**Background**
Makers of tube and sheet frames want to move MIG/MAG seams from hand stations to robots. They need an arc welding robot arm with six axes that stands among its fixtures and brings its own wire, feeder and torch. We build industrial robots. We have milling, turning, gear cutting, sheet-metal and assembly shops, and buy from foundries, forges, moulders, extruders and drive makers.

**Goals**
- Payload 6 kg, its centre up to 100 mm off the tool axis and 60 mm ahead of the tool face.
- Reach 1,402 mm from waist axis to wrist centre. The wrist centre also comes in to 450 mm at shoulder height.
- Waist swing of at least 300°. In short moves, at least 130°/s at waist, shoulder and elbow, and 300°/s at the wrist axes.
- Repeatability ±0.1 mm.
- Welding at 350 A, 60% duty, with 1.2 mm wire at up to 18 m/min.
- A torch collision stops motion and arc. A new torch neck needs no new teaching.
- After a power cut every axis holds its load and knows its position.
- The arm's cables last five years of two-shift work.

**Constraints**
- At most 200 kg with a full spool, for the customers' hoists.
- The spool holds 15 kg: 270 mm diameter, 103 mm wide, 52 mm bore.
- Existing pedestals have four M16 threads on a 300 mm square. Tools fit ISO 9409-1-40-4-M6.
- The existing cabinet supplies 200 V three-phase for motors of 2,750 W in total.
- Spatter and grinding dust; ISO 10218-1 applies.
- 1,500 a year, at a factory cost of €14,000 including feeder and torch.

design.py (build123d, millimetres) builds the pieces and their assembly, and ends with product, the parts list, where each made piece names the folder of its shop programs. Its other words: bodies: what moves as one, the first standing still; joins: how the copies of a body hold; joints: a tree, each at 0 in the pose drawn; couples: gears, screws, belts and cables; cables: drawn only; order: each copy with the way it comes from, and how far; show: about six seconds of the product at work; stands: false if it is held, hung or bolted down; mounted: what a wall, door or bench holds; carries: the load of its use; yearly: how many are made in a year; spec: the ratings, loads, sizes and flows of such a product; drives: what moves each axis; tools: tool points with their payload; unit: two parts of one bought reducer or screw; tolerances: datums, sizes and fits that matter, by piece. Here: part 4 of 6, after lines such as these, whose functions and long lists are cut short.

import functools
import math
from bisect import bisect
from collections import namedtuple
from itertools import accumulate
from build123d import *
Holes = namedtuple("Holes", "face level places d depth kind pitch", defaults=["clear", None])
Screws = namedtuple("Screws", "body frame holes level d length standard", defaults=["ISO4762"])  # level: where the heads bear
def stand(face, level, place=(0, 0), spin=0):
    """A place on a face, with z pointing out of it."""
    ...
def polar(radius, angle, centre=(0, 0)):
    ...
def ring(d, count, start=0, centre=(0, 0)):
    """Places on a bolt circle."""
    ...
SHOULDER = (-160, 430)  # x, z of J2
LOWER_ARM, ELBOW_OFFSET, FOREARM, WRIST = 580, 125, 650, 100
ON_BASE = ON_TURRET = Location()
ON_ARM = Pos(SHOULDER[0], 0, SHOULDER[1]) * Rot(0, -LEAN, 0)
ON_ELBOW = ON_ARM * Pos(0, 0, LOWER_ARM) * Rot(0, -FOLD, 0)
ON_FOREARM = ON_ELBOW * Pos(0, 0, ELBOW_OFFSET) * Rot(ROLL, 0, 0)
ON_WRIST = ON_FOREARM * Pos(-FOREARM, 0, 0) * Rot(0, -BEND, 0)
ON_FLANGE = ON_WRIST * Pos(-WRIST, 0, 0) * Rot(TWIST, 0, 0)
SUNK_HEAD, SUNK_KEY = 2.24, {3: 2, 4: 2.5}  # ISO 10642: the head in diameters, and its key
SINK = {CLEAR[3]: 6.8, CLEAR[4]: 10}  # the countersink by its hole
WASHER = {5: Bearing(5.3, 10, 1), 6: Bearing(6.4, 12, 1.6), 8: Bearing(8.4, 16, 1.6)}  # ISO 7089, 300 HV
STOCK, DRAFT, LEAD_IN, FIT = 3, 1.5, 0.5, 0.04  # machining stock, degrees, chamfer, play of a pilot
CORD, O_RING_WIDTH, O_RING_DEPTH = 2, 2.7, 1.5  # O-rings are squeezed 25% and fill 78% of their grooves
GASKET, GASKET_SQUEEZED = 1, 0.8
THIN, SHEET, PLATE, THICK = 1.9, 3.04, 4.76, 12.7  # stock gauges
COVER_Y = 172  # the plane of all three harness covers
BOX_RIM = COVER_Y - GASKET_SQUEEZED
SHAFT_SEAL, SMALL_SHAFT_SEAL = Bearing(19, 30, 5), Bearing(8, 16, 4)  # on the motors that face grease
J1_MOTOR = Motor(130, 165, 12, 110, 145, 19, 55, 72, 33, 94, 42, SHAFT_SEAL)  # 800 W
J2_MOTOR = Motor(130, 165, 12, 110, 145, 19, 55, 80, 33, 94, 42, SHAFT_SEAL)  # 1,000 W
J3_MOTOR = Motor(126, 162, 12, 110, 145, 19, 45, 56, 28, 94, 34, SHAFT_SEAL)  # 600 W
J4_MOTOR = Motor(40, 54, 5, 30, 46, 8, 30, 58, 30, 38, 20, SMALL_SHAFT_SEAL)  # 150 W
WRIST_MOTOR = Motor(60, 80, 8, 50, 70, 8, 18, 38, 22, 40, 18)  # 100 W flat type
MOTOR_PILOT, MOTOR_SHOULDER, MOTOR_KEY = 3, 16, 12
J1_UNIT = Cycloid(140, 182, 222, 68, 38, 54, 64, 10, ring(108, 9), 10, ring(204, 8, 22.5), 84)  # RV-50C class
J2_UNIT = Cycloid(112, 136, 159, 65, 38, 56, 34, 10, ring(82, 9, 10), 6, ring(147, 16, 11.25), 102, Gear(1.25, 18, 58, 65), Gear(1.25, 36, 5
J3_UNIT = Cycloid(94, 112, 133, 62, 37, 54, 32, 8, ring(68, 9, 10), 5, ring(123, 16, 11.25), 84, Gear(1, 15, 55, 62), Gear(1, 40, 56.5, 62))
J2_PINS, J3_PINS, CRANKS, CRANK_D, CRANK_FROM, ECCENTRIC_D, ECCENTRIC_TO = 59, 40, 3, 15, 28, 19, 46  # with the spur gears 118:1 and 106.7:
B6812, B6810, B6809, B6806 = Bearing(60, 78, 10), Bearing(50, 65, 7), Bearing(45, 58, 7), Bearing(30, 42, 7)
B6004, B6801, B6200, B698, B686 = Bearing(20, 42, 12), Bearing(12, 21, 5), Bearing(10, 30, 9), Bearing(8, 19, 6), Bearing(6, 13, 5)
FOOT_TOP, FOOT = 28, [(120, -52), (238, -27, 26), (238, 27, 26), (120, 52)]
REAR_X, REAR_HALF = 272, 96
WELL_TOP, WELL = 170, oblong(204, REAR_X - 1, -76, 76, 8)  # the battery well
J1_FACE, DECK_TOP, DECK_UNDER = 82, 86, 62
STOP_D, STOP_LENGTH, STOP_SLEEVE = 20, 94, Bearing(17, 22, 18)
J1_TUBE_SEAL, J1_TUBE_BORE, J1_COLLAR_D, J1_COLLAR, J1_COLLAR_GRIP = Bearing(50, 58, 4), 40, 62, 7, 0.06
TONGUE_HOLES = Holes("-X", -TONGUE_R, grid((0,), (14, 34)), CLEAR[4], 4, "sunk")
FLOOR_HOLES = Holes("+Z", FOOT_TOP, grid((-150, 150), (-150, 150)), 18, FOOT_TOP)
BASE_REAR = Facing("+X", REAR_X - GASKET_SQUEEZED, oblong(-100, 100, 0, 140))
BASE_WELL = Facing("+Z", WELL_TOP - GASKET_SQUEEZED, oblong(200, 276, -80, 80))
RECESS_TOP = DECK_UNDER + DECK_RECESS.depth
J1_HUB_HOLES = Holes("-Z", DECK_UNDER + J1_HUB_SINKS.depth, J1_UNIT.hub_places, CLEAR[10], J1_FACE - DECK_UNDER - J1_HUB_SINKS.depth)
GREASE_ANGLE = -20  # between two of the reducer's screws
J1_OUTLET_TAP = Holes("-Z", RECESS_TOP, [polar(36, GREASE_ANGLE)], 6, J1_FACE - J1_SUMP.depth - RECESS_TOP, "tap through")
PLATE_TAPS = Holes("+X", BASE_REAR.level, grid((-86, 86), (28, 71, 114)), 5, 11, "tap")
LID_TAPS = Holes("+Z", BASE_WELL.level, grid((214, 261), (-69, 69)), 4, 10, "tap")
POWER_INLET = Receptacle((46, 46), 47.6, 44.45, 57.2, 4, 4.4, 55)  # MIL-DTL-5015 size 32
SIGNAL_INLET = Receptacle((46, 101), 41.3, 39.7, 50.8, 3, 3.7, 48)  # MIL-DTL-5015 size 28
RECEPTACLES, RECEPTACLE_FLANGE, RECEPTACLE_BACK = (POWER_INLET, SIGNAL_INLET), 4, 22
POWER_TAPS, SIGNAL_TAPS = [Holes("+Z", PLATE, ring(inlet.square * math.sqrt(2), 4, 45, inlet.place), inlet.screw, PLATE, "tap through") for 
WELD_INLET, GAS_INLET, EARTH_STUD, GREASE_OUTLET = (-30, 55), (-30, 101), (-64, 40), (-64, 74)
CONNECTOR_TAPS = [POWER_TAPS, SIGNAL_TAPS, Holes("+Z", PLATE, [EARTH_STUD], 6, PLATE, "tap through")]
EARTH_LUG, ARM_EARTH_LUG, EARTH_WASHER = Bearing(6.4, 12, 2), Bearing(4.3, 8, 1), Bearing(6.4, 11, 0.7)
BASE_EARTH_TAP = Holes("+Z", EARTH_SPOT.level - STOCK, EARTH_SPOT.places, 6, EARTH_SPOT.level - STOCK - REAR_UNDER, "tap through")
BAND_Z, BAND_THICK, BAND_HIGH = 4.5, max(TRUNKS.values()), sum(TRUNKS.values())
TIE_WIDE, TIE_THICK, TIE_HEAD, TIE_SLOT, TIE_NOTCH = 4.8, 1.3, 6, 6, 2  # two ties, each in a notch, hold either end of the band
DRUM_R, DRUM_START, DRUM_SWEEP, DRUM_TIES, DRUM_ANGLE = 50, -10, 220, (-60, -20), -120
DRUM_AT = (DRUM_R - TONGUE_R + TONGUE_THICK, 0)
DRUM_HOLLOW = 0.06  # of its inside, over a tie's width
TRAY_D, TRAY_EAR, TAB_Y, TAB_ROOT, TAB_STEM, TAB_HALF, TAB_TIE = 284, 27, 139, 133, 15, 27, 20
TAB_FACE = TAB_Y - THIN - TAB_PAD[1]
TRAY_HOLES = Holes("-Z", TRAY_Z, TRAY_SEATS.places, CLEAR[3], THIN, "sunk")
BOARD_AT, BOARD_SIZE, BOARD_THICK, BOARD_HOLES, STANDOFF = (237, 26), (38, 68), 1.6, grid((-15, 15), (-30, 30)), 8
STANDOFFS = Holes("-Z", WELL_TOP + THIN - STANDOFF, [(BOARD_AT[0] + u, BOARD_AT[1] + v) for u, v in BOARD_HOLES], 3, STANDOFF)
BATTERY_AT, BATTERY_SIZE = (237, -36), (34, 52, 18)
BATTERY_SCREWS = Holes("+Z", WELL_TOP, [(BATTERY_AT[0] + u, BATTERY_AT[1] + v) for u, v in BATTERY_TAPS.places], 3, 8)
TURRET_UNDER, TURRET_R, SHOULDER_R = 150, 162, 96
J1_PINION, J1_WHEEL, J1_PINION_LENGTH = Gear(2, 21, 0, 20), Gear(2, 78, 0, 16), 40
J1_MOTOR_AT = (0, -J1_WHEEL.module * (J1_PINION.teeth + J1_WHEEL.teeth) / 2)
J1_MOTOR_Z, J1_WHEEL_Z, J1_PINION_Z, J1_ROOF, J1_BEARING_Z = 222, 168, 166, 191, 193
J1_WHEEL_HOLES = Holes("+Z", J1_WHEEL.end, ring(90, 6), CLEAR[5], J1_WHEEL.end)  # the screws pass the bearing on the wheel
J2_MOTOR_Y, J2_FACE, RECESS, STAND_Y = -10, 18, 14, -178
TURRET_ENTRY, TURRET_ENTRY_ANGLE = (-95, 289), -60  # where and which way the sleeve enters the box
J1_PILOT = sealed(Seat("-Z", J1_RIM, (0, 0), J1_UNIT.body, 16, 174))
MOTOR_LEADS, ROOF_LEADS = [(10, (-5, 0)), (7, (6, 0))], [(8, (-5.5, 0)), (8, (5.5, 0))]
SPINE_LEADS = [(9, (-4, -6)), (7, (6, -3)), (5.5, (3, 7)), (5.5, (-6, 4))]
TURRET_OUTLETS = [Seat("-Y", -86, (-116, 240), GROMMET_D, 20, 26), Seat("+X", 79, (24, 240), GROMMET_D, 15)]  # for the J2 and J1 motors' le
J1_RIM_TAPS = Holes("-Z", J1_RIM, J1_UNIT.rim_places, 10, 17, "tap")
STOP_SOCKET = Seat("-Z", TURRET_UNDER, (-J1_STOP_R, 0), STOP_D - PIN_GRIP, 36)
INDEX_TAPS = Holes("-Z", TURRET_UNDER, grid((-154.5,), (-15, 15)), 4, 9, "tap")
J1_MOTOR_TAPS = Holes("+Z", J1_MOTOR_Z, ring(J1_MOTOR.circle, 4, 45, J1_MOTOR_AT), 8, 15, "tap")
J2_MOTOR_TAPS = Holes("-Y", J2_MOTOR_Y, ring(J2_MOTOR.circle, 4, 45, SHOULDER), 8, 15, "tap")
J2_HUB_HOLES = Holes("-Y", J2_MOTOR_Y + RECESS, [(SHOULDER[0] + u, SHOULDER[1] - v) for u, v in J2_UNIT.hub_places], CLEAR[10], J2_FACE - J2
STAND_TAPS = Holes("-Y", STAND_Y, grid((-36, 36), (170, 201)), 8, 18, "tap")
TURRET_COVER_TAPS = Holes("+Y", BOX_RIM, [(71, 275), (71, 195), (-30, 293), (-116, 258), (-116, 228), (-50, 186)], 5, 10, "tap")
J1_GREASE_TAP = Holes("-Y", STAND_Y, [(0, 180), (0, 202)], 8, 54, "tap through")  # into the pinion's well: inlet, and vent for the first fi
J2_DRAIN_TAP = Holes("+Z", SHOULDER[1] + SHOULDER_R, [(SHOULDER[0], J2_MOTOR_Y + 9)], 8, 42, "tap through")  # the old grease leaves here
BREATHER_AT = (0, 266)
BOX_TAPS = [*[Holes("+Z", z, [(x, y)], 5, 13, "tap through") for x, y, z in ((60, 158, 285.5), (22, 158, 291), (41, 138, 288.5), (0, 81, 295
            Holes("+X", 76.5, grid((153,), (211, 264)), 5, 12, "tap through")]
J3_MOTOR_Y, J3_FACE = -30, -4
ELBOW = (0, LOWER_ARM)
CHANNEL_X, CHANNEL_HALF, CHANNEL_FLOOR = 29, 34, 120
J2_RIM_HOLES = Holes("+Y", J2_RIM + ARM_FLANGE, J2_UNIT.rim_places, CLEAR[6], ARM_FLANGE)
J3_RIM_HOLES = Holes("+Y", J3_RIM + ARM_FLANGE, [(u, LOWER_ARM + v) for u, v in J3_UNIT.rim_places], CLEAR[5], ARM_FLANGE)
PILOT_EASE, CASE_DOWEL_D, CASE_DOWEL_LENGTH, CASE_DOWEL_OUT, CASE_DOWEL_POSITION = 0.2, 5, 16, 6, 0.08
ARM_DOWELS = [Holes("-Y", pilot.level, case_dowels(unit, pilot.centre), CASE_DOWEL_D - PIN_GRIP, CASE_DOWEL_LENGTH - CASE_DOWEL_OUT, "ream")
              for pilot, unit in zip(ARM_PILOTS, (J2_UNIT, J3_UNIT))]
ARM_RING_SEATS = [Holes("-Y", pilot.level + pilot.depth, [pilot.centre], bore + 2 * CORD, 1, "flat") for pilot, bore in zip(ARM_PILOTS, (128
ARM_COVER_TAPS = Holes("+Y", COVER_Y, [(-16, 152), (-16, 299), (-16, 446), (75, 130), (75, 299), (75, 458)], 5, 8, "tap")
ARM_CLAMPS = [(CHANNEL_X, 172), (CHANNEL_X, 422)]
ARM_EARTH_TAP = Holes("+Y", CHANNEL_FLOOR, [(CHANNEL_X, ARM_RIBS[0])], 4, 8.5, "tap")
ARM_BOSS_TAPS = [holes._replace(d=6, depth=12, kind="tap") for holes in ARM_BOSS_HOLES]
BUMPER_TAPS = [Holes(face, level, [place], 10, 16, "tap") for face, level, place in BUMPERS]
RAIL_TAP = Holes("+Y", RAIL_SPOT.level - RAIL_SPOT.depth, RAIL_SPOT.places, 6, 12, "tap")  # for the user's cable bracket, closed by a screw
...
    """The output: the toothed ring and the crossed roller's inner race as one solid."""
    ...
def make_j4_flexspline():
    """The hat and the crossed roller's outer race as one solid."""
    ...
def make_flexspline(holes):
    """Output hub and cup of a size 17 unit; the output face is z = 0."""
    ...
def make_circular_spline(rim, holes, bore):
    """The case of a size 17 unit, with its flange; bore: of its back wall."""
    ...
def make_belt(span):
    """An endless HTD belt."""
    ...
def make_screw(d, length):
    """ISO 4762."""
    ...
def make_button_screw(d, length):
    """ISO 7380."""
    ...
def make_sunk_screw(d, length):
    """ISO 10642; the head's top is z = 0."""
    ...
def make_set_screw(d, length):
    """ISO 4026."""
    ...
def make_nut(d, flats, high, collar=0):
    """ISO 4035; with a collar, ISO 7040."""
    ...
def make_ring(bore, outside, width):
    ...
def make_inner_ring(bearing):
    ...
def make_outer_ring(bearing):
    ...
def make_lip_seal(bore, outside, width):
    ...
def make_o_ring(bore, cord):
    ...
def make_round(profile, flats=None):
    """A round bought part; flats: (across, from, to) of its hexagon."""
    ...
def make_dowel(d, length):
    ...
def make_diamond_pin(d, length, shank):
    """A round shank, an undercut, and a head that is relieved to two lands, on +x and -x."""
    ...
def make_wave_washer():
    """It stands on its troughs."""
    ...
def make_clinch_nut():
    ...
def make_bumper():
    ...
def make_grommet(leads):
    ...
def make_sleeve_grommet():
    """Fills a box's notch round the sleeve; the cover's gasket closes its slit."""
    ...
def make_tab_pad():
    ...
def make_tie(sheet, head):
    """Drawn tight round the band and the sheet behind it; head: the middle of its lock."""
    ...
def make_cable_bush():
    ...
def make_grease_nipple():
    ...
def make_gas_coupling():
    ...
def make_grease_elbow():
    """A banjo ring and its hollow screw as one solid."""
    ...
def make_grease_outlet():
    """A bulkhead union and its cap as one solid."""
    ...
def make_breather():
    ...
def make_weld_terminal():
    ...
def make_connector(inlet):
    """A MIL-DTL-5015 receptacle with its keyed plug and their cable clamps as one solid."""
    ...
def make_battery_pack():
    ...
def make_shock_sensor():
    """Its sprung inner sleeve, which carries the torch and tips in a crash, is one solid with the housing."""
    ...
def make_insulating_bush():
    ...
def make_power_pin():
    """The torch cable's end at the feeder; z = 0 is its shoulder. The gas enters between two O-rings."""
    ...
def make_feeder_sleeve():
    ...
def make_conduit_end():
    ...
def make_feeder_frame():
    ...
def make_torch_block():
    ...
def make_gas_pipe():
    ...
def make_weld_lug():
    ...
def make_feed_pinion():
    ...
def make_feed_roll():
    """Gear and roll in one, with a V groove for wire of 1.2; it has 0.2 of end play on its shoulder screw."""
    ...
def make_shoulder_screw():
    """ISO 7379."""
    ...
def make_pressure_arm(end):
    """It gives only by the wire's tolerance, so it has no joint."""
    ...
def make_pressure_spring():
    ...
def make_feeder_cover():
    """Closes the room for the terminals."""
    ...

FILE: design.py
def make_feeder_gearhead():
    with BuildPart() as gearhead:
        prism("Y", [(-42, 168, 6), (-42, 56, 34), (28, 56, 34), (28, 152, 12)], -22, -82)
        fillet(gearhead.edges().group_by(Axis.Y)[0], 5)
        rod("Y", 44, -82, -86, FEED_AXIS)
        rod("Y", 10.06, -22, FEEDER_FACE - 60.05, FEED_AXIS, Mode.SUBTRACT)
        drilled(GEARHEAD_HOLES, GEARHEAD_HOLES._replace(level=-82, d=10, depth=6), Holes("-X", -42, [(-52, 128)], 30, 8))
    return gearhead.part


def make_feeder_motor():
    with BuildPart() as motor:
        add(FEED_MOTOR * make_round([(0, -8), (28, -8), (28, 84), (29.5, 84), (29.5, 128, 9), (0, 128)]))
        split(bisect_by=across("X", FEED_MOTOR.position.X), keep=Keep.BOTTOM)
        rod("X", 30, -44, -35, (-52, 128))
    return motor.part


def make_pressure_knob():
    return make_round([(0, -42), (3, -42), (3, 0), (6, 0), (6, 8), (10, 8), (10, 30, 3), (0, 30)])


def make_gas_valve():
    return make_round([(2, -7), (5, -7), (5, 0), (7, 0), (7, 40), (4, 42), (4, 62), (2, 62)], (19, 14, 34))


def make_reel_spindle():
    with BuildPart() as spindle:
        turned([(0, 0), (38, 0), (38, SPINDLE_FLANGE), (12.5, SPINDLE_FLANGE), (12.5, 110), (18, 110), (18, 116), (0, 116)])
        drilled(SPINDLE_TAPS)
    return spindle.part


def make_reel_hub():
    """The spool turns it by the pin, against a drag brake that isn't drawn."""
    r, seat = SPOOL_BORE / 2 - 0.25, SPOOL_AT - PLATE - LIMITER.width
    with BuildPart() as hub:
        turned([(12.55, SPINDLE_FLANGE + 0.05), (54, SPINDLE_FLANGE + 0.05), (54, seat), (r, seat), (r, seat + SPOOL_WIDTH - 2), (24, seat + SPOOL_WIDTH - 2), (24, 132), (19, 132), (19, 109.95), (12.55, 109.95)])
        rod("Z", 9.5, seat, seat + 12, (DRIVE_PIN, 0))
    return hub.part


def make_reel_nut():
    with BuildPart() as nut:
        turned([(24, 0), (38, 0), (38, 18, 3), (22, 26, 3), (0, 26), (0, 22), (24, 22)])
        for place in ring(88, 6):
            rod("Z", 24, 4, 26, place, Mode.SUBTRACT)
    return nut.part


def make_spool():
    """A D270 spool: two ribbed flanges, barrel, spokes and hub."""
    r, barrel, hub = SPOOL_D / 2, SPOOL_BARREL / 2, SPOOL_BORE / 2
    with BuildPart() as spool:
        turned([(barrel - 4, 0), (r, 0), (r, 6), (barrel, 6), (barrel, SPOOL_WIDTH - 6), (r, SPOOL_WIDTH - 6), (r, SPOOL_WIDTH), (barrel - 4, SPOOL_WIDTH)])
        with BuildSketch(Plane.XY, Plane.XY.offset(SPOOL_WIDTH - 3)):
            with PolarLocations(0, 36):
                Polygon(polar(barrel + 4, -3.8), polar(r - 5, -4.3), polar(r - 5, 4.3), polar(barrel + 4, 3.8), align=None)
        extrude(amount=3, mode=Mode.SUBTRACT)
        with BuildSketch():
            Circle(hub + 3)
            with PolarLocations((hub + barrel) / 2, 6):
                Rectangle(barrel - hub - 2, 3)
            with Locations((DRIVE_PIN, 0)):
                Circle(8)
                Circle(5, mode=Mode.SUBTRACT)
            Circle(hub, mode=Mode.SUBTRACT)
        extrude(amount=SPOOL_WIDTH)
    return spool.part


# ================================================================ where each copy stands
AT_J1_UNIT = Pos(0, 0, J1_FACE)
AT_J1_WHEEL = Pos(0, 0, J1_WHEEL_Z)
AT_J2_UNIT = stand("+Y", J2_FACE, SHOULDER)
AT_J2_CASE = ON_ARM * stand("+Y", J2_FACE)
AT_J3_UNIT = ON_ELBOW * stand("+Y", J3_FACE)
AT_J3_CASE = ON_ARM * stand("+Y", J3_FACE, ELBOW)
AT_CRANK = {joint: {f"{joint} crank {k + 1}": frame * Rot(0, 0, 360 * k / CRANKS) * stand("+Z", 0, (crank_circle(unit) / 2, 0), 180 / unit.spur.teeth) for k in range(CRANKS)}
            for joint, frame, unit in (("J2", AT_J2_UNIT, J2_UNIT), ("J3", AT_J3_UNIT, J3_UNIT))}
AT_J4_WHEEL = ON_ELBOW * stand("-X", J4_WHEEL_X, ROLL_AXIS)
AT_J4_OUTPUT = ON_FOREARM * stand("-X", CASE_FRONT)
AT_J4_PINION = ON_ELBOW * stand("+X", CASE_BACK - J4_MOTOR.out, J4_MOTOR_AT, 180 / J4_PINION.teeth)
AT_J5_UNIT = ON_FOREARM * stand("-Y", J5_FACE, WRIST_AXIS)
AT_J6_UNIT = ON_WRIST * stand("+X", J6_FACE)
AT_CROSS_SHAFT = ON_WRIST * stand("+Y", 0)
AT_J6_MITRE = ON_WRIST * stand("-X", 0, spin=180 / MITRE.teeth)
AT_PLATE = stand("+X", REAR_X)
AT_EARTH_STUD = AT_PLATE * stand("-Z", 0, EARTH_STUD)
AT_BASE_EARTH = stand("+Z", BASE_EARTH_TAP.level, BASE_EARTH_TAP.places[0])
AT_COVER = stand("-Y", COVER_Y + SHEET)
AT_GASKET = stand("-Y", BOX_RIM + GASKET)
AT_BOARD = stand("-Z", STANDOFFS.level, BOARD_AT)
AT_SPINDLE = ON_REEL * Pos(0, 0, PLATE + LIMITER.width)
AT_TORCH_PIN = ON_TORCH * stand("-Z", SENSOR_BACK)
AT_FEEDER_PIN = ON_SHELF * stand("-X", FEEDER_FRONT, WIRE_LINE)
AT_CONDUIT_ENDS = ON_OUTLET * Pos(0, 0, OUTLET_THICK), ON_SHELF * stand("+X", FEEDER_BACK, WIRE_LINE)
AT_GAS_VALVE = ON_SHELF * stand("-X", -122, GAS_VALVE)
AT_LUG = ON_SHELF * stand(*LUG_TAP[:2], LUG_TAP.places[0], 35)
AT_FEED_PINION = ON_SHELF * stand("+Y", FEEDER_FACE, FEED_AXIS)
AT_ROLL = {f"{end} {row} roll": ON_SHELF * stand("+Y", FEEDER_FACE, place, spin)
           for row, pins, spin in (("feed", ROLL_PINS, 180 / FEED_GEAR.teeth), ("pressure", PRESSURE_PINS, 0)) for end, place in zip(ENDS, pins.places)}
AT_TURRET_ENTRY = on_cover(TURRET_ENTRY, TURRET_ENTRY_ANGLE, 0)
AT_ELBOW_ENTRY = ON_ELBOW * on_cover(ELBOW_ENTRY, ELBOW_ENTRY_ANGLE, 0)
AT_GROMMET = {"J2": stand(*TURRET_OUTLETS[0][:3], -45), "J1": stand(*TURRET_OUTLETS[1][:3], 45),
              "spine": ON_ELBOW * stand(*ELBOW_OUTLETS[0][:3]), "roof": ON_ELBOW * stand(*ELBOW_OUTLETS[1][:3])}
AT_STOP = stand("+Z", TURRET_UNDER + STOP_SOCKET.depth - STOP_LENGTH, STOP_SOCKET.centre)
AT_GREASE_ELBOW = stand("-Z", RECESS_TOP, J1_OUTLET_TAP.places[0], -GREASE_ANGLE)
AT_J1_TUBE = Rot(0, 0, DRUM_ANGLE)
AT_DRUM_TIES = [AT_J1_TUBE * stand("+Z", BAND_Z, polar(DRUM_R, angle, DRUM_AT), angle) for angle in DRUM_TIES]
AT_TRAY_TIES = [stand("+Z", BAND_Z, (x, TAB_FACE), -90) for x in (TAB_TIE, -TAB_TIE)]
AT_MOTOR = {"J1": stand("+Z", J1_MOTOR_Z, J1_MOTOR_AT), "J2": stand("-Y", J2_MOTOR_Y, SHOULDER, -90), "J3": ON_ELBOW * stand("-Y", J3_MOTOR_Y, spin=90),
            "J4": ON_ELBOW * stand("+X", CASE_BACK, J4_MOTOR_AT, 90), "J5": ON_FOREARM * stand("+Y", -CHEEK_OUT, (MOTOR_X["-Y"], 0)),
            "J6": ON_FOREARM * stand("-Y", CHEEK_OUT, (MOTOR_X["+Y"], 0))}
AT_MOTOR_PLATE = {face: ON_FOREARM * stand(face, way * CHEEK_OUT, (MOTOR_X[face], 0)) for face, way in SIDES.items()}
AT_SIDES = [ON_FOREARM * stand(face, way * FOREARM_SIDE) for face, way in SIDES.items()]
AT_PULLEY = {"J5 rotor": ON_FOREARM * stand("-Y", -PULLEY_Y, (MOTOR_X["-Y"], 0)), "J5 input": ON_FOREARM * stand("+Y", -PULLEY_Y - PULLEY_WIDTH, WRIST_AXIS),
             "J6 rotor": ON_FOREARM * stand("+Y", PULLEY_Y, (MOTOR_X["+Y"], 0)), "J6 cross shaft": ON_WRIST * stand("-Y", PULLEY_Y + PULLEY_WIDTH)}


def up(place, height):
    return place * Pos(0, 0, height)


def in_groove(face):
    return up(face, -O_RING_DEPTH / 2)


def in_holes(frame, holes, level=None):
    return [frame * stand(holes.face, holes.level if level is None else level, place) for place in holes.places]


def in_sinks(frame, holes, d):
    return [up(place, (SUNK_HEAD * d - SINK[holes.d]) / 2) for place in in_holes(frame, holes)]


def motor_places(name, motor, *joints):
    flanges = [AT_MOTOR[joint] for joint in joints or [name]]
    places = {f"{name} {part}": flanges for part in ("stator", "brake", "encoder")}
    places[f"{name} rotor bearing"] = [up(flange, level) for flange in flanges for level in motor_bearings(motor)[1]]
    if motor.seal:
        places[f"{name} shaft seal"] = [flange * stand("-Z", 0.5 - MOTOR_PILOT + motor.seal.width) for flange in flanges]
    return places


def pulley_places(body):
    return {"Pulley": [AT_PULLEY[body]], "Pulley set screw": in_holes(AT_PULLEY[body], PULLEY_SET, KEY_TOP + 8)}

LAYOUT = {
    "base": {
        "Base": [ON_BASE], "J1 carrier": [AT_J1_UNIT], "J1 tube seal": [Pos(0, 0, RECESS_TOP)],
        "O-ring 84": [up(AT_J1_UNIT, O_RING_DEPTH / 2)],
        "Terminal nut": [AT_PLATE * stand("-Z", 0, WELD_INLET)], "Bulkhead nut": [AT_PLATE * stand("-Z", 0, place) for place in (GAS_INLET, GREASE_OUTLET)],
        "Earth washer": [AT_EARTH_STUD, up(AT_BASE_EARTH, EARTH_LUG.width)], "Earth lug": [up(AT_EARTH_STUD, EARTH_WASHER.width), AT_BASE_EARTH],
        "Earth nut": [up(AT_EARTH_STUD, EARTH_WASHER.width + EARTH_LUG.width)],
        "Connector plate": [AT_PLATE], "Power connector": [AT_PLATE * Pos(*POWER_INLET.place, PLATE)], "Base connector": [AT_PLATE * Pos(*SIGNAL_INLET.place, PLATE)],
        "Weld terminal": [AT_PLATE * Pos(*WELD_INLET, PLATE)], "Gas coupling": [AT_PLATE * Pos(*GAS_INLET, PLATE)], "Battery lid": [Pos(0, 0, WELL_TOP)],
        "Standoff": in_holes(ON_BASE, STANDOFFS, WELL_TOP + THIN), "Battery board": [AT_BOARD], "Battery pack": [Pos(*BATTERY_AT, WELL_TOP)],
        "Plate gasket": [stand(*BASE_REAR[:2])], "Lid gasket": [stand(*BASE_WELL[:2])],
        "Cable tray": [ON_BASE], "Tab pad": [Pos(0, TAB_FACE, BAND_Z + BAND_HIGH / 2)], "Tray screw": in_sinks(ON_BASE, TRAY_HOLES, 3), "Tray tie": AT_TRAY_TIES,
        "Grease elbow": [AT_GREASE_ELBOW], "Grease outlet": [AT_PLATE * Pos(*GREASE_OUTLET, PLATE)]},
    "turret": {
        "Turret": [ON_TURRET], "J1 case": [AT_J1_UNIT], "J1 main bearing": [up(AT_J1_UNIT, z) for z in races(J1_UNIT)[2]], "J1 output seal": [up(AT_J1_UNIT, 9)],
        "J1 cable tube": [AT_J1_TUBE], "Cable drum": [AT_J1_TUBE], "Drum screw": in_sinks(AT_J1_TUBE, TONGUE_HOLES, 4), "Drum tie": AT_DRUM_TIES,
        "Bearing 6812 outer": [Pos(0, 0, J1_BEARING_Z)], "Stop pin": [AT_STOP],
        "Stop sleeve": [AT_STOP], "Index plate": [Pos(0, 0, TURRET_UNDER - PLATE)],
        "O-ring 182": [in_groove(stand(*J1_PILOT[0][:3]))], "O-ring 102": [up(AT_J2_UNIT, O_RING_DEPTH / 2)],
        "Drain plug": [in_holes(ON_TURRET, J1_GREASE_TAP)[1], up(in_holes(ON_TURRET, J2_DRAIN_TAP)[0], -1)],
        **motor_places("J1", J1_MOTOR), **motor_places("J2", J2_MOTOR), "Motor O-ring": [in_groove(AT_MOTOR[j]) for j in ("J1", "J2")],
        "J2 carrier": [AT_J2_UNIT], "Grommet": [AT_GROMMET["J2"], AT_GROMMET["J1"]], "Grease nipple": in_holes(ON_TURRET, J1_GREASE_TAP)[:1], "Turret cover": [AT_COVER],
        "Breather": [stand("+Y", COVER_Y + SHEET, BREATHER_AT)], "Bulkhead nut": [stand("-Y", COVER_Y, BREATHER_AT)], "Turret gasket": [AT_GASKET], "Sleeve grommet": [AT_TURRET_ENTRY],
        "Box screw": [place for taps in BOX_TAPS for place in in_holes(ON_TURRET, taps)],
        "Harness clamp": [on_cover(TURRET_ENTRY, TURRET_ENTRY_ANGLE, TURRET_CLAMP) * stand("-Y", THICK / 2)],
        "Reel stand": [ON_REEL], "Spool guard": [up(AT_SPINDLE, -GUARD_FLOOR)], "Compression limiter": [ON_REEL * Pos(*place, PLATE) for place in GUARD_HOLES.places],
        "Reel spindle": [AT_SPINDLE], "Conduit insulator": [ON_OUTLET], "Conduit end": [AT_CONDUIT_ENDS[0]],
        "Conduit nut": [ON_OUTLET * stand("-Z", 0)], "Insulator nut": [ON_OUTLET * stand("-Z", -PLATE, place) for place in OUTLET_HOLES.places]},
    "lower arm": {
        "Lower arm": [ON_ARM], "J2 case": [AT_J2_CASE], "J2 main bearing": [up(AT_J2_CASE, z) for z in races(J2_UNIT)[2]], "J2 output seal": [up(AT_J2_CASE, 9)],
        "J3 case": [AT_J3_CASE], "J3 main bearing": [up(AT_J3_CASE, z) for z in races(J3_UNIT)[2]], "J3 output seal": [up(AT_J3_CASE, 9)],
        "O-ring 128": [in_groove(up(in_holes(ON_ARM, ARM_RING_SEATS[0])[0], 0.5))], "O-ring 102": [in_groove(up(in_holes(ON_ARM, ARM_RING_SEATS[1])[0], 0.5))],
        "Arm earth lug": in_holes(ON_ARM, ARM_EARTH_TAP), "Washer M6": in_holes(ON_ARM, J2_RIM_HOLES), "Washer M5": in_holes(ON_ARM, J3_RIM_HOLES),
        "Arm cover": [ON_ARM * AT_COVER], "Harness clamp": [ON_ARM * stand("+Y", COVER_Y, place) * stand("-Y", THICK / 2) for place in ARM_CLAMPS],
        **{name: [up(in_holes(ON_ARM, holes)[k], -holes.depth) for holes in ARM_DOWELS] for k, name in enumerate(("Case dowel", "Case diamond pin"))},
        "Bumper": [in_holes(ON_ARM, tap)[0] for tap in BUMPER_TAPS], "Grease nipple": [in_holes(ON_ARM, tap)[0] for tap in ARM_GREASE_TAPS]},
    "elbow": {
        "Elbow housing": [ON_ELBOW], "J3 carrier": [AT_J3_UNIT], **motor_places("J3", J3_MOTOR), **motor_places("J4", J4_MOTOR),
        "O-ring 84": [up(AT_J3_UNIT, O_RING_DEPTH / 2)], "O-ring 122": [in_groove(ON_ROLL)], "J4 tube seal": [up(AT_J4_WHEEL, -J4_TUBE_SEAL_SEAT.depth)],
        "Drain plug": [up(in_holes(ON_ELBOW, J3_DRAIN_TAP)[0], -1), in_holes(ON_ELBOW, J4_GREASE_TAP)[1]],
        "Shelf nut": [ON_SHELF * stand(inward, way * (FOOT_HALF - PLATE), pin) for inward, way in (("+Y", -1), ("-Y", 1)) for pin in SHELF_PINS],
        "Motor O-ring": [in_groove(AT_MOTOR["J3"])], "Bearing 6806 outer": [AT_J4_WHEEL], "Roll housing": [ON_ROLL], "J4 flexspline": [ON_ROLL],
        "J4 crossed roller": [up(ON_ROLL, 34)], "J4 seal": [ON_ROLL * stand("-Z", ROLL_LENGTH)], "Seal ring": [up(ON_ROLL, ROLL_LENGTH)], "Elbow cover": [ON_ELBOW * AT_COVER],
        "Elbow gasket": [ON_ELBOW * AT_GASKET], "Sleeve grommet": [AT_ELBOW_ENTRY], "Harness clamp": [ON_ELBOW * on_cover(ELBOW_ENTRY,
                                                                                                                          ELBOW_ENTRY_ANGLE, ELBOW_CLAMP) * stand("-Y", THICK / 2)],
        "Spine grommet": [AT_GROMMET["spine"]], "Roof grommet": [AT_GROMMET["roof"]], "Washer M8": in_holes(ON_ELBOW, J3_HUB_HOLES),
        "Grease nipple": in_holes(ON_ELBOW, J4_GREASE_TAP)[:1],
        "Shelf foot": [ON_ELBOW * Pos(x, 0, z) for x, z in FEET], "Feeder shelf": [ON_SHELF], "Feeder insulator": [ON_SHELF], "Feeder frame": [ON_SHELF],
        "Feeder cover": [ON_SHELF], "Feeder gearhead": [ON_SHELF], "Feeder motor": [ON_SHELF], "Front pressure arm": [ON_SHELF], "Rear pressure arm": [ON_SHELF],
        "Feed roll screw": [place for pins in (ROLL_PINS, PRESSURE_PINS, ARM_PIVOTS) for place in in_holes(ON_SHELF, pins)],
        "Pressure spring": in_holes(ON_SHELF, KNOB_TAPS, SPRING_SEAT), "Pressure knob": in_holes(ON_SHELF, KNOB_TAPS, KNOB_Z), "Gas valve": [AT_GAS_VALVE],
        "Torch block": [ON_SHELF], "Gas pipe": [ON_SHELF * Pos(*GAS_PIPE)], "Weld lug": [AT_LUG], "O-ring 11": [up(AT_FEEDER_PIN, -level) for level in PIN_RINGS],
        "Power pin": [AT_FEEDER_PIN], "Feeder sleeve": [AT_FEEDER_PIN], "Conduit end": [AT_CONDUIT_ENDS[1]]},
    "forearm": {
        "Forearm": [ON_FOREARM], "Wear sleeve": [ON_FOREARM * stand("-X", FOREARM_ROOT - 1)],
        "J4 circular spline": [AT_J4_OUTPUT], "J4 hub": [AT_J4_OUTPUT], "Bearing 6809 outer": [up(AT_J4_OUTPUT, J4_NOSE)], "J4 cable tube": [ON_FOREARM * stand("+X", J4_TUBE_END)],
        **motor_places("Wrist", WRIST_MOTOR, "J5", "J6"), "Motor plate": list(AT_MOTOR_PLATE.values()),
        "J5 circular spline": [AT_J5_UNIT], "J5 crossed roller": [up(AT_J5_UNIT, WAVE_ROLLER)], "J5 output seal": [up(AT_J5_UNIT, 3)], "J5 input bearing": [up(AT_J5_UNIT, 24.5)],
        "Bearing 6810 outer": [up(AT_CROSS_SHAFT, CHEEK_IN)], "Cheek plug": in_holes(ON_FOREARM, CHEEK_DRAINS, CHEEK_DRAINS.level + 1),
        "J5 belt": [ON_FOREARM * stand("-Y", -PULLEY_Y - PULLEY_RIM, WRIST_AXIS)], "J6 belt": [ON_FOREARM * stand("+Y", PULLEY_Y + PULLEY_RIM, WRIST_AXIS)],
        "Cover gasket": AT_SIDES, "Forearm cover": [up(side, GASKET_SQUEEZED) for side in AT_SIDES], "Cable bush": [ON_FOREARM * stand("+X", J4_TUBE_END + J4_TUBE_LENGTH)]},
    "wrist": {
        "Wrist body": [ON_WRIST], "J5 flexspline": [ON_WRIST * stand("-Y", J5_FACE)], "Trunnion": [AT_CROSS_SHAFT], "Bearing 6810 inner": [up(AT_CROSS_SHAFT, CHEEK_IN)],
        "Bearing 698 outer": [up(AT_CROSS_SHAFT, z) for z in (TRUNNION_END, TRUNNION_TOP - B698.width)],
        "J6 circular spline": [AT_J6_UNIT], "J6 crossed roller": [up(AT_J6_UNIT, WAVE_ROLLER)], "J6 output seal": [up(AT_J6_UNIT, 3)], "J5 nose bearing": [up(AT_J5_UNIT, WAVE_NOSE)],
        "Bearing 6200 outer": [up(AT_J6_MITRE, MITRE_BACK)], "Wave washer": [up(AT_J6_MITRE, MITRE_BACK + B6200.width - WASHER_PRESS / 2)],
        "Bearing spacer": [up(AT_J6_MITRE, MITRE_BACK + B6200.width + WAVE_WASHER.width)],
        "Wrist plug": [up(in_holes(ON_WRIST, tap)[0], -1) for tap in WRIST_GREASE_TAPS]},
    "flange": {
        "Tool flange": [ON_TOOL], "J6 flexspline": [ON_FLANGE * stand("+X", WRIST + J6_FACE)], "J6 nose bearing": [up(AT_J6_UNIT, WAVE_NOSE)],
        "Tool dowel": in_holes(ON_TOOL, TOOL_DOWEL, -TOOL_DOWEL.depth),
        "Torch adapter": [ON_TOOL], "Torch bracket": [ON_FLANGE], "Torch holder": [ON_TORCH], "Holder set screw": in_holes(ON_TORCH, HOLDER_SET, (FIT - HOLDER_BORE) / 2 - 12),
        "Shock sensor": [ON_TORCH], "Insulating bush": [up(ON_TORCH, SENSOR_END), AT_TORCH_PIN], "Current tube": [ON_TORCH],
        "Torch nut": [AT_TORCH_PIN * stand("+Z", BUSH_FLANGE, spin=30)],
        "Holder diamond pin": [ON_TORCH * stand("+Z", HOLDER_TO - DOWEL_DEPTH, HOLDER_DOWEL.places[0], 90)],
        "Torch dowel": in_holes(ON_SOCKET, SOCKET_DOWELS, SOCKET_LENGTH - DOWEL_DEPTH),
        "Ceramic pin": in_holes(ON_SOCKET, SOCKET_PIN, SOCKET_PIN.depth),
        "Neck socket": [ON_SOCKET], "O-ring 11": [up(ON_SOCKET, SOCKET_LENGTH - SOCKET_RING_SEAT.depth / 2)], "Socket boot": [ON_SOCKET], "Neck foot": [up(ON_SOCKET, SOCKET_LENGTH)],
        "Neck collar": [up(ON_SOCKET, SOCKET_LENGTH + NECK_FOOT)], "Neck jacket": [ON_NECK],
        "Neck sleeve": [ON_NECK], "Torch neck": [ON_NECK], "Tip holder": [ON_TIP], "Insulator liner": [ON_TIP], "Insulator jacket": [ON_TIP], "Gas diffuser": [up(ON_TIP, DIFFUSER_AT)],
        "Contact tip": [up(ON_TIP, TIP_SEAT)], "Nozzle": [ON_TIP], "O-ring 10": [up(ON_TORCH, TUBE_BACK - 0.4)],
        "Cable end": [AT_TORCH_PIN * Rot(0, 0, 30)], "Torch grip": [AT_TORCH_PIN]},
    "J1 input": {"J1 centre gear": [AT_J1_UNIT], "J1 wheel": [AT_J1_WHEEL], "Bearing 6812 inner": [Pos(0, 0, J1_BEARING_Z)]},
    "J1 rotor": {"J1 rotor": [stand("+Z", J1_MOTOR_Z, J1_MOTOR_AT, 90)], "J1 pinion": [stand("+Z", J1_PINION_Z, J1_MOTOR_AT, 90)], "Pinion washer": [stand("-Z", J1_PINION_Z, J1_MOTOR_AT)]},
    "J2 rotor": {"J2 rotor": [stand("-Y", J2_MOTOR_Y, SHOULDER)], "J2 input gear": [AT_J2_UNIT]},
    "J3 rotor": {"J3 rotor": [ON_ELBOW * stand("-Y", J3_MOTOR_Y)], "J3 input gear": [AT_J3_UNIT]},
    **{crank: {f"{joint} crank": [place]} for joint, cranks in AT_CRANK.items() for crank, place in cranks.items()},
    "J4 input": {"J4 wave generator": [ON_ROLL], "J4 wheel": [AT_J4_WHEEL], "Bearing 6806 inner": [AT_J4_WHEEL], "Bearing 6809 inner": [up(ON_ROLL, J4_NOSE)],
                 "Gear set screw": [in_holes(AT_J4_WHEEL, tap, J4_NECK_D / 2 + 4)[0] for tap in J4_WHEEL_SETS]},
    "J4 rotor": {"J4 rotor": [up(AT_J4_PINION, J4_MOTOR.out)], "J4 pinion": [AT_J4_PINION], "Gear set screw": in_holes(AT_J4_PINION, J4_PINION_SET, KEY_TOP + 5)},
    "J5 input": {"J5 wave generator": [AT_J5_UNIT], **pulley_places("J5 input")},
    "J5 rotor": {"Wrist rotor": [AT_MOTOR["J5"]], **pulley_places("J5 rotor")},
    "J6 input": {"J6 wave generator": [AT_J6_UNIT * Rot(0, 0, -180 / MITRE.teeth)], "Mitre gear": [AT_J6_MITRE], "Bearing 6200 inner": [up(AT_J6_MITRE, MITRE_BACK)],
                 "Gear set screw": [AT_J6_MITRE * stand("+X", KEY_TOP + 5, (0, MITRE_SCREW))]},
    "J6 cross shaft": {"Cross shaft": [AT_CROSS_SHAFT], "Mitre gear": [AT_CROSS_SHAFT], "Gear set screw": [AT_CROSS_SHAFT * stand("+X", KEY_TOP + 5, (0, MITRE_SCREW))],
                       "Bearing 698 inner": [up(AT_CROSS_SHAFT, z) for z in (TRUNNION_END, TRUNNION_TOP - B698.width)], "Shim ring": [up(AT_CROSS_SHAFT, TRUNNION_TOP)],
                       "Key": [up(AT_CROSS_SHAFT, middle) for middle in CROSS_SHAFT_KEYS], **pulley_places("J6 cross shaft")},
    "J6 rotor": {"Wrist rotor": [AT_MOTOR["J6"]], **pulley_places("J6 rotor")},
    "feed": {"Feed pinion": [AT_FEED_PINION]},
    **{roll: {"Feed roll" if "feed" in roll else "Pressure roll": [place]} for roll, place in AT_ROLL.items()},
    "reel": {"Reel hub": [AT_SPINDLE], "Spool": [up(ON_REEL, SPOOL_AT)], "Wire coil": [up(ON_REEL, SPOOL_AT + 6)], "Reel nut": [up(ON_REEL, SPOOL_AT + SPOOL_WIDTH)]},
}

SCREWS = {
    "J1 hub screw": Screws("base", ON_BASE, J1_HUB_HOLES, J1_HUB_HOLES.level, 10, 25),
    "Connector plate screw": Screws("base", ON_BASE, PLATE_TAPS, REAR_X + PLATE, 5, 12),
    "Connector screw": Screws("base", AT_PLATE, SIGNAL_TAPS, PLATE + RECEPTACLE_FLANGE, 3, 8),
    "Power connector screw": Screws("base", AT_PLATE, POWER_TAPS, PLATE + RECEPTACLE_FLANGE, 4, 8),
    "Earth screw": Screws("base", AT_PLATE, CONNECTOR_TAPS[-1], PLATE, 6, 16),
    "Lid screw": Screws("base", ON_BASE, LID_TAPS, WELL_TOP + THIN, 4, 10),
    "Board screw": Screws("base", ON_BASE, STANDOFFS, STANDOFFS.level - BOARD_THICK, 3, 8),
    "Battery screw": Screws("base", ON_BASE, BATTERY_SCREWS, WELL_TOP + THIN, 3, 8),
    "Base earth screw": Screws("base", ON_BASE, BASE_EARTH_TAP, BASE_EARTH_TAP.level + EARTH_LUG.width + EARTH_WASHER.width, 6, 12),
    "Floor bolt": Screws("base", ON_BASE, FLOOR_HOLES, FOOT_TOP, 16, FOOT_TOP),  # drawn only as far as the floor
    "J1 rim screw": Screws("turret", ON_TURRET, J1_RIM_TAPS, J1_FACE + J1_UNIT.rim_from, 10, 30),
    "Index screw": Screws("turret", ON_TURRET, INDEX_TAPS, TURRET_UNDER - PLATE, 4, 12),
    "J1 wheel screw": Screws("J1 input", AT_J1_WHEEL, J1_WHEEL_HOLES, J1_WHEEL.end, 5, 25),
    "Pinion screw": Screws("J1 rotor", ON_TURRET, Holes("-Z", J1_PINION_Z, [J1_MOTOR_AT], 6, 16), J1_PINION_Z - 2, 6, 16),
    "J1 motor screw": Screws("turret", ON_TURRET, J1_MOTOR_TAPS, J1_MOTOR_Z + J1_MOTOR.flange, 8, 25),
    "J2 hub screw": Screws("turret", ON_TURRET, J2_HUB_HOLES, J2_HUB_HOLES.level, 10, 30),
    "J2 motor screw": Screws("turret", ON_TURRET, J2_MOTOR_TAPS, J2_MOTOR_Y - J2_MOTOR.flange, 8, 25),

    "J2 draw bolt": Screws("J2 rotor", AT_J2_UNIT, draw_hole(J2_UNIT), J2_UNIT.length, 6, 50),
    "Turret cover screw": Screws("turret", ON_TURRET, TURRET_COVER_TAPS, COVER_Y + SHEET, 5, 12),
    "Turret clamp screw": Screws("turret", ON_TURRET, TURRET_CLAMP_HOLES, COVER_Y + SHEET, 5, 12),
    "Stand screw": Screws("turret", ON_TURRET, STAND_TAPS, STAND_Y - PLATE, 8, 20),
    "Spindle screw": Screws("turret", ON_REEL, SPINDLE_HOLES, 0, 8, 16),
    "Insulator screw": Screws("turret", ON_OUTLET, OUTLET_HOLES, OUTLET_THICK, 5, 20),
    "J2 rim screw": Screws("lower arm", ON_ARM, J2_RIM_HOLES, J2_RIM_HOLES.level + WASHER[6].width, 6, 30),
    "J3 rim screw": Screws("lower arm", ON_ARM, J3_RIM_HOLES, J3_RIM_HOLES.level + WASHER[5].width, 5, 30),
    "Arm cover screw": Screws("lower arm", ON_ARM, ARM_COVER_TAPS, COVER_Y + SHEET, 5, 10),
    "Arm clamp screw": Screws("lower arm", ON_ARM, ARM_CLAMP_HOLES, COVER_Y + SHEET, 5, 12),
    "Arm earth screw": Screws("lower arm", ON_ARM, ARM_EARTH_TAP, CHANNEL_FLOOR + ARM_EARTH_LUG.width, 4, 8),
    "Upper boss screw": Screws("lower arm", ON_ARM, ARM_BOSS_TAPS[0], ARM_BOSS_TAPS[0].level, 6, 8),
    "Lower boss screw": Screws("lower arm", ON_ARM, ARM_BOSS_TAPS[1], ARM_BOSS_TAPS[1].level, 6, 8),
    "Rail screw": Screws("lower arm", ON_ARM, RAIL_TAP, RAIL_TAP.level, 6, 10),
    "J3 hub screw": Screws("elbow", ON_ELBOW, J3_HUB_HOLES, J3_HUB_HOLES.level - WASHER[8].width, 8, 30),
    "J3 motor screw": Screws("elbow", ON_ELBOW, J3_MOTOR_TAPS, J3_MOTOR_Y - J3_MOTOR.flange, 8, 25),
    "J3 draw bolt": Screws("J3 rotor", AT_J3_UNIT, draw_hole(J3_UNIT), J3_UNIT.length, 6, 55),
    "J4 motor screw": Screws("elbow", ON_ELBOW, J4_MOTOR_TAPS, CASE_BACK + J4_MOTOR.flange, 4, 12),
    "Roll housing screw": Screws("elbow", ON_ROLL, ROLL_LUG_HOLES, ROLL_LUG, 6, 45),
    "J4 rim screw": Screws("elbow", ON_ROLL, J4_RIM_TAPS, ROLL_SHOULDER - J4_RIM_THICK, 4, 20),
    "Seal ring screw": Screws("elbow", ON_ROLL, SEAL_RING_TAPS, ROLL_LENGTH + SEAL_RING, 4, 12),
    "Elbow cover screw": Screws("elbow", ON_ELBOW, ELBOW_COVER_TAPS, COVER_Y + SHEET, 5, 12),
    "Elbow clamp screw": Screws("elbow", ON_ELBOW, ELBOW_CLAMP_HOLES, COVER_Y + SHEET, 5, 12),
    "Front foot screw": Screws("elbow", ON_ELBOW, FOOT_TAPS[0], FOOT_TAPS[0].level + PLATE, 6, 12),
    "Rear foot screw": Screws("elbow", ON_ELBOW, FOOT_TAPS[1], FOOT_TAPS[1].level + PLATE, 6, 12),
    "Left shelf screw": Screws("elbow", ON_SHELF, SHELF_SIDE_HOLES[0], -SHELF_HALF, 6, 12),
    "Right shelf screw": Screws("elbow", ON_SHELF, SHELF_SIDE_HOLES[1], SHELF_HALF, 6, 12),
    "Feeder screw": Screws("elbow", ON_SHELF, FEEDER_HOLES, -SHEET, 6, 30),
    "Lug screw": Screws("elbow", ON_SHELF, LUG_TAP, LUG_TAP.level + LUG_THICK, 8, 16),
    "Gearhead screw": Screws("elbow", ON_SHELF, GEARHEAD_HOLES, GEARHEAD_HOLES.level, 5, 65),
    "Feeder cover screw": Screws("elbow", ON_SHELF, FEEDER_COVER_HOLES, FEEDER_COVER_HOLES.level, 4, 30),
    "J4 output screw": Screws("forearm", AT_J4_OUTPUT, J4_OUTPUT_HOLES, J4_HUB_FLANGE, 4, 12),
    "J4 hub screw": Screws("forearm", ON_FOREARM, J4_HUB_TAPS, CASE_FRONT - J4_HUB_FLOOR, 6, 20),
    "J5 motor screw": Screws("forearm", AT_MOTOR_PLATE["-Y"], WRIST_MOTOR_HOLES, SHEET, 4, 10),
    "J6 motor screw": Screws("forearm", AT_MOTOR_PLATE["+Y"], WRIST_MOTOR_HOLES, SHEET, 4, 10),
    "J5 plate screw": Screws("forearm", ON_FOREARM, MOTOR_PLATE_TAPS[0], -CHEEK_OUT - SHEET, 4, 10),
    "J6 plate screw": Screws("forearm", ON_FOREARM, MOTOR_PLATE_TAPS[1], CHEEK_OUT + SHEET, 4, 10),
    # The wrist's belts run over these two sets, so they have button heads, which stay below the pulleys' ends; class 10.9
    "J5 rim screw": Screws("forearm", ON_FOREARM, CHEEK_TAPS, -CHEEK_OUT - CHEEK_FLANGE, 3, 10, "ISO7380"),
    "Trunnion screw": Screws("wrist", ON_WRIST, TRUNNION_TAPS, TRUNNION_TOP, 3, 20, "ISO7380"),
    "Left cover screw": Screws("forearm", ON_FOREARM, COVER_TAPS[0], -FOREARM_SIDE - GASKET_SQUEEZED - COVER_SEAT, 4, 16),
    "Right cover screw": Screws("forearm", ON_FOREARM, COVER_TAPS[1], FOREARM_SIDE + GASKET_SQUEEZED + COVER_SEAT, 4, 16),
    "J5 hub screw": Screws("wrist", ON_WRIST, J5_HUB_HOLES._replace(face="+Y"), J5_FACE + WRIST_WALL, 4, 12),
    "J6 rim screw": Screws("wrist", ON_WRIST, J6_RIM_TAPS, NOSE_X - J6_RIM_THICK, 4, 20),
    "J6 hub screw": Screws("flange", ON_TOOL, J6_HUB_HOLES, TOOL_WEB, 3, 12),
    "Adapter screw": Screws("flange", ON_TOOL, TOOL_TAPS, ADAPTER_THICK, 6, 25),
    "Bracket screw": Screws("flange", ON_FLANGE, BRACKET_ROOT, BRACKET_ROOT.level, 5, 65),
    "Holder screw": Screws("flange", ON_FLANGE, BRACKET_LEG, BRACKET_LEG.level, 6, 40),
    "Neck screw": Screws("flange", ON_SOCKET, NECK_TAPS, SOCKET_LENGTH + NECK_FLANGE, 4, 16),
}

COPIES = {}  # piece: [(body, place)]
for owner, contents in LAYOUT.items():
    for piece_name, places in contents.items():
        COPIES.setdefault(piece_name, []).extend((owner, place) for place in places)
for piece_name, row in SCREWS.items():
    COPIES[piece_name] = [(row.body, place) for place in in_holes(row.frame, row.holes, row.level)]


def each(name, shape):
    return [place * shape for _, place in COPIES[name]]


def screws(name):
    row = SCREWS[name]
    return each(name, {"ISO4762": make_screw, "ISO7380": make_button_screw}[row.standard](row.d, row.length))


if __name__ == "__main__":
    assembly = Compound(children=[
        *each("Base", make_base()),  # Base
        *each("J1 carrier", make_carrier(J1_UNIT)),  # J1 carrier
        *each("J1 tube seal", make_lip_seal(*J1_TUBE_SEAL)),  # J1 tube seal
        *each("O-ring 84", make_o_ring(84, CORD)),  # O-ring 84
        *each("Terminal nut", make_nut(24, 36, 12)),  # Terminal nut
        *each("Bulkhead nut", make_nut(10, 16, 5)),  # Bulkhead nut
        *each("Earth washer", make_ring(*EARTH_WASHER)),  # Earth washer
        *each("Earth lug", make_ring(*EARTH_LUG)),  # Earth lug
        *each("Earth nut", make_nut(6, 10, 5.2, 1.8)),  # Earth nut
        *each("Connector plate", make_connector_plate()),  # Connector plate
        *each("Power connector", make_connector(POWER_INLET)),  # Power connector
        *each("Base connector", make_connector(SIGNAL_INLET)),  # Base connector
        *each("Cable tray", make_cable_tray()),  # Cable tray
        *each("Tab pad", make_tab_pad()),  # Tab pad
        *each("Tray screw", make_sunk_screw(3, 8)),  # Tray screw
        *each("Tray tie", make_tie(TAB_Y - TAB_FACE, (BAND_THICK / 2, BAND_HIGH + TIE_HEAD / 2))),  # Tray tie
        *each("Weld terminal", make_weld_terminal()),  # Weld terminal
        *each("Gas coupling", make_gas_coupling()),  # Gas coupling
        *each("Battery lid", make_battery_lid()),  # Battery lid
        *each("Standoff", make_ring(3, 4.2, STANDOFF)),  # Standoff
        *each("Battery board", make_battery_board()),  # Battery board
        *each("Battery pack", make_battery_pack()),  # Battery pack
        *each("Plate gasket", make_plate_gasket()),  # Plate gasket
        *each("Lid gasket", make_lid_gasket()),  # Lid gasket
        *each("Grease elbow", make_grease_elbow()),  # Grease elbow
        *each("Grease outlet", make_grease_outlet()),  # Grease outlet
        *each("Turret", make_turret()),  # Turret
        *each("J1 case", make_case(J1_UNIT)),  # J1 case
        *each("J1 main bearing", make_main_bearing(J1_UNIT)),  # J1 main bearing
        *each("J1 output seal", make_output_seal(J1_UNIT)),  # J1 output seal
        *each("Bearing 6812 outer", make_outer_ring(B6812)),  # Bearing 6812 outer
        *each("J1 cable tube", make_j1_cable_tube()),  # J1 cable tube
        *each("Cable drum", make_cable_drum()),  # Cable drum
        *each("Drum screw", make_sunk_screw(4, 8)),  # Drum screw
        *each("Drum tie", make_tie(SHEET + DRUM_HOLLOW, (-SHEET - TIE_HEAD / 2, BAND_HIGH / 2))),  # Drum tie
        *each("Stop pin", make_stop_pin()),  # Stop pin
        *each("Stop sleeve", make_ring(*STOP_SLEEVE._replace(bore=STOP_SLEEVE.bore - 0.4))),  # Stop sleeve
        *each("Index plate", make_index_plate()),  # Index plate
        *each("O-ring 182", make_o_ring(182, CORD)),  # O-ring 182
        *each("O-ring 102", make_o_ring(102, CORD)),  # O-ring 102
        *each("Drain plug", make_set_screw(8, 8)),  # Drain plug
        *each("J1 stator", make_stator(J1_MOTOR)),  # J1 stator
        *each("J1 brake", make_brake(J1_MOTOR)),  # J1 brake
        *each("J1 encoder", make_encoder(J1_MOTOR)),  # J1 encoder
        *each("J1 rotor bearing", make_motor_bearing(J1_MOTOR)),  # J1 rotor bearing
        *each("J1 shaft seal", make_lip_seal(*SHAFT_SEAL)),  # J1 shaft seal
        *each("J2 stator", make_stator(J2_MOTOR)),  # J2 stator
        *each("J2 brake", make_brake(J2_MOTOR)),  # J2 brake
        *each("J2 encoder", make_encoder(J2_MOTOR)),  # J2 encoder
        *each("J2 rotor bearing", make_motor_bearing(J2_MOTOR)),  # J2 rotor bearing
        *each("J2 shaft seal", make_lip_seal(*SHAFT_SEAL)),  # J2 shaft seal
        *each("Motor O-ring", make_o_ring(110, CORD)),  # Motor O-ring
        *each("J2 carrier", make_carrier(J2_UNIT)),  # J2 carrier
        *each("Grommet", make_grommet(MOTOR_LEADS)),  # Grommet
        *each("Grease nipple", make_grease_nipple()),  # Grease nipple
        *each("Turret cover", make_turret_cover()),  # Turret cover
        *each("Breather", make_breather()),  # Breather
        *each("Turret gasket", make_turret_gasket()),  # Turret gasket
        *each("Sleeve grommet", make_sleeve_grommet()),  # Sleeve grommet
        *each("Box screw", make_screw(5, 10)),  # Box screw
        *each("Harness clamp", make_harness_clamp()),  # Harness clamp
        *each("Reel stand", make_reel_stand()),  # Reel stand
        *each("Spool guard", make_spool_guard()),  # Spool guard
        *each("Compression limiter", make_ring(*LIMITER)),  # Compression limiter
        *each("Reel spindle", make_reel_spindle()),  # Reel spindle
        *each("Conduit insulator", make_conduit_insulator()),  # Conduit insulator
        *each("Conduit end", make_conduit_end()),  # Conduit end
        *each("Conduit nut", make_nut(12, 18, 6)),  # Conduit nut
        *each("Insulator nut", make_nut(5, 8, 4.7, 1.5)),  # Insulator nut
        *each("Lower arm", make_lower_arm()),  # Lower arm
        *each("J2 case", make_case(J2_UNIT)),  # J2 case
        *each("J2 main bearing", make_main_bearing(J2_UNIT)),  # J2 main bearing
        *each("J2 output seal", make_output_seal(J2_UNIT)),  # J2 output seal
        *each("J3 case", make_case(J3_UNIT)),  # J3 case
        *each("J3 main bearing", make_main_bearing(J3_UNIT)),  # J3 main bearing
        *each("J3 output seal", make_output_seal(J3_UNIT)),  # J3 output seal
        *each("O-ring 128", make_o_ring(128, CORD)),  # O-ring 128
        *each("Arm earth lug", make_ring(*ARM_EARTH_LUG)),  # Arm earth lug
        *each("Case dowel", make_dowel(CASE_DOWEL_D, CASE_DOWEL_LENGTH)),  # Case dowel
        *each("Case diamond pin", make_diamond_pin(CASE_DOWEL_D, CASE_DOWEL_LENGTH, CASE_DOWEL_LENGTH - CASE_DOWEL_OUT)),  # Case diamond pin
        *each("Washer M6", make_ring(*WASHER[6])),  # Washer M6
        *each("Washer M5", make_ring(*WASHER[5])),  # Washer M5
        *each("Arm cover", make_arm_cover()),  # Arm cover
        *each("Bumper", make_bumper()),  # Bumper
        *each("Elbow housing", make_elbow_housing()),  # Elbow housing
        *each("J3 carrier", make_carrier(J3_UNIT)),  # J3 carrier
        *each("J3 stator", make_stator(J3_MOTOR)),  # J3 stator
        *each("J3 brake", make_brake(J3_MOTOR)),  # J3 brake
        *each("J3 encoder", make_encoder(J3_MOTOR)),  # J3 encoder
        *each("J3 rotor bearing", make_motor_bearing(J3_MOTOR)),  # J3 rotor bearing
        *each("J3 shaft seal", make_lip_seal(*SHAFT_SEAL)),  # J3 shaft seal
        *each("J4 stator", make_stator(J4_MOTOR)),  # J4 stator
        *each("J4 brake", make_brake(J4_MOTOR)),  # J4 brake
        *each("J4 encoder", make_encoder(J4_MOTOR)),  # J4 encoder
        *each("J4 rotor bearing", make_motor_bearing(J4_MOTOR)),  # J4 rotor bearing
        *each("J4 shaft seal", make_lip_seal(*SMALL_SHAFT_SEAL)),  # J4 shaft seal
        *each("O-ring 122", make_o_ring(122, CORD)),  # O-ring 122
        *each("J4 tube seal", make_lip_seal(*J4_TUBE_SEAL)),  # J4 tube seal
        *each("Shelf nut", make_clinch_nut()),  # Shelf nut
        *each("Bearing 6806 outer", make_outer_ring(B6806)),  # Bearing 6806 outer
        *each("Roll housing", make_roll_housing()),  # Roll housing
        *each("J4 circular spline", make_j4_circular_spline()),  # J4 circular spline
        *each("J4 crossed roller", make_ring(80.06, 94, 7)),  # J4 crossed roller
        *each("J4 seal", make_lip_seal(*J4_SEAL)),  # J4 seal
        *each("Seal ring", make_seal_ring()),  # Seal ring
        *each("Elbow cover", make_elbow_cover()),  # Elbow cover
        *each("Elbow gasket", make_elbow_gasket()),  # Elbow gasket
        *each("Spine grommet", make_grommet(SPINE_LEADS)),  # Spine grommet
        *each("Roof grommet", make_grommet(ROOF_LEADS)),  # Roof grommet
        *each("Washer M8", make_ring(*WASHER[8])),  # Washer M8
        *each("Shelf foot", make_shelf_foot()),  # Shelf foot
        *each("Feeder shelf", make_feeder_shelf()),  # Feeder shelf
        *each("Feeder insulator", make_feeder_insulator()),  # Feeder insulator
        *each("Feeder frame", make_feeder_frame()),  # Feeder frame
        *each("Feeder cover", make_feeder_cover()),  # Feeder cover
        *each("Feeder gearhead", make_feeder_gearhead()),  # Feeder gearhead
        *each("Feeder motor", make_feeder_motor()),  # Feeder motor
        *each("Feed roll", make_feed_roll()),  # Feed roll
        *each("Pressure roll", make_feed_roll()),  # Pressure roll
        *each("Feed pinion", make_feed_pinion()),  # Feed pinion
        *each("Feed roll screw", make_shoulder_screw()),  # Feed roll screw
        *each("Front pressure arm", make_pressure_arm("front")),  # Front pressure arm
        *each("Rear pressure arm", make_pressure_arm("rear")),  # Rear pressure arm
        *each("Pressure spring", make_pressure_spring()),  # Pressure spring
        *each("Pressure knob", make_pressure_knob()),  # Pressure knob
        *each("Gas valve", make_gas_valve()),  # Gas valve
        *each("Torch block", make_torch_block()),  # Torch block
        *each("Gas pipe", make_gas_pipe()),  # Gas pipe
        *each("Weld lug", make_weld_lug()),  # Weld lug
        *each("Power pin", make_power_pin()),  # Power pin
        *each("Feeder sleeve", make_feeder_sleeve()),  # Feeder sleeve
        *each("Forearm", make_forearm()),  # Forearm
        *each("Wear sleeve", make_ring(J4_SEAL.bore - 0.1, J4_SEAL.bore + 0.5, FOREARM_ROOT - FOREARM_NECK - 1)),  # Wear sleeve
        *each("J4 flexspline", make_j4_flexspline()),  # J4 flexspline
        *each("J4 hub", make_j4_hub()),  # J4 hub
        *each("Bearing 6809 outer", make_outer_ring(B6809)),  # Bearing 6809 outer
        *each("J4 cable tube", make_j4_cable_tube()),  # J4 cable tube
        *each("Wrist stator", make_stator(WRIST_MOTOR)),  # Wrist stator
        *each("Wrist brake", make_brake(WRIST_MOTOR)),  # Wrist brake
        *each("Wrist encoder", make_encoder(WRIST_MOTOR)),  # Wrist encoder
        *each("Wrist rotor bearing", make_motor_bearing(WRIST_MOTOR)),  # Wrist rotor bearing
        *each("Motor plate", make_motor_plate()),  # Motor plate
        *each("J5 circular spline", make_circular_spline(J5_RIM_D, J5_RIM_HOLES, B6801.outside)),  # J5 circular spline
        *each("J5 crossed roller", make_ring(40.06, 52, 6)),  # J5 crossed roller
        *each("J5 output seal", make_lip_seal(*WAVE_SEAL)),  # J5 output seal
        *each("J5 input bearing", make_unit_bearing(B6801)),  # J5 input bearing
        *each("J5 nose bearing", make_unit_bearing(B686)),  # J5 nose bearing
        *each("Bearing 6810 outer", make_outer_ring(B6810)),  # Bearing 6810 outer
        *each("J5 belt", make_belt(FOREARM + MOTOR_X["-Y"])),  # J5 belt
        *each("J6 belt", make_belt(FOREARM + MOTOR_X["+Y"])),  # J6 belt
        *each("Cover gasket", make_cover_gasket()),  # Cover gasket
        *each("Forearm cover", make_forearm_cover()),  # Forearm cover
        *each("Cable bush", make_cable_bush()),  # Cable bush
        *each("Wrist body", make_wrist_body()),  # Wrist body
        *each("J5 flexspline", make_flexspline(J5_HUB_TAPS)),  # J5 flexspline
        *each("Trunnion", make_trunnion()),  # Trunnion
        *each("Bearing 6810 inner", make_inner_ring(B6810)),  # Bearing 6810 inner
        *each("Bearing 698 outer", make_outer_ring(B698)),  # Bearing 698 outer
        *each("J6 circular spline", make_circular_spline(2 * NOSE_R, J6_RIM_HOLES, B6801.bore + 1)),  # J6 circular spline
        *each("J6 crossed roller", make_ring(40.06, 52, 6)),  # J6 crossed roller
        *each("J6 output seal", make_lip_seal(*WAVE_SEAL)),  # J6 output seal
        *each("J6 nose bearing", make_unit_bearing(B686)),  # J6 nose bearing
        *each("Bearing 6200 outer", make_outer_ring(B6200)),  # Bearing 6200 outer
        *each("Wave washer", make_wave_washer()),  # Wave washer
        *each("Bearing spacer", make_bearing_spacer()),  # Bearing spacer
        *each("Cheek plug", make_set_screw(5, 8)),  # Cheek plug
        *each("Wrist plug", make_set_screw(6, 6)),  # Wrist plug
        *each("Tool flange", make_tool_flange()),  # Tool flange
        *each("J6 flexspline", make_flexspline(J6_HUB_TAPS)),  # J6 flexspline
        *each("Tool dowel", make_dowel(6, 12)),  # Tool dowel
        *each("Torch adapter", make_torch_adapter()),  # Torch adapter
        *each("Torch bracket", make_torch_bracket()),  # Torch bracket
        *each("Torch holder", make_torch_holder()),  # Torch holder
        *each("Holder set screw", make_set_screw(6, 12)),  # Holder set screw
        *each("Shock sensor", make_shock_sensor()),  # Shock sensor
        *each("Insulating bush", make_insulating_bush()),  # Insulating bush
        *each("Current tube", make_current_tube()),  # Current tube
        *each("Torch nut", make_nut(16, 24, 8)),  # Torch nut
        *each("Holder diamond pin", make_diamond_pin(DOWEL_D, DOWEL_LENGTH, DOWEL_DEPTH)),  # Holder diamond pin
        *each("Torch dowel", make_dowel(DOWEL_D, DOWEL_LENGTH)),  # Torch dowel
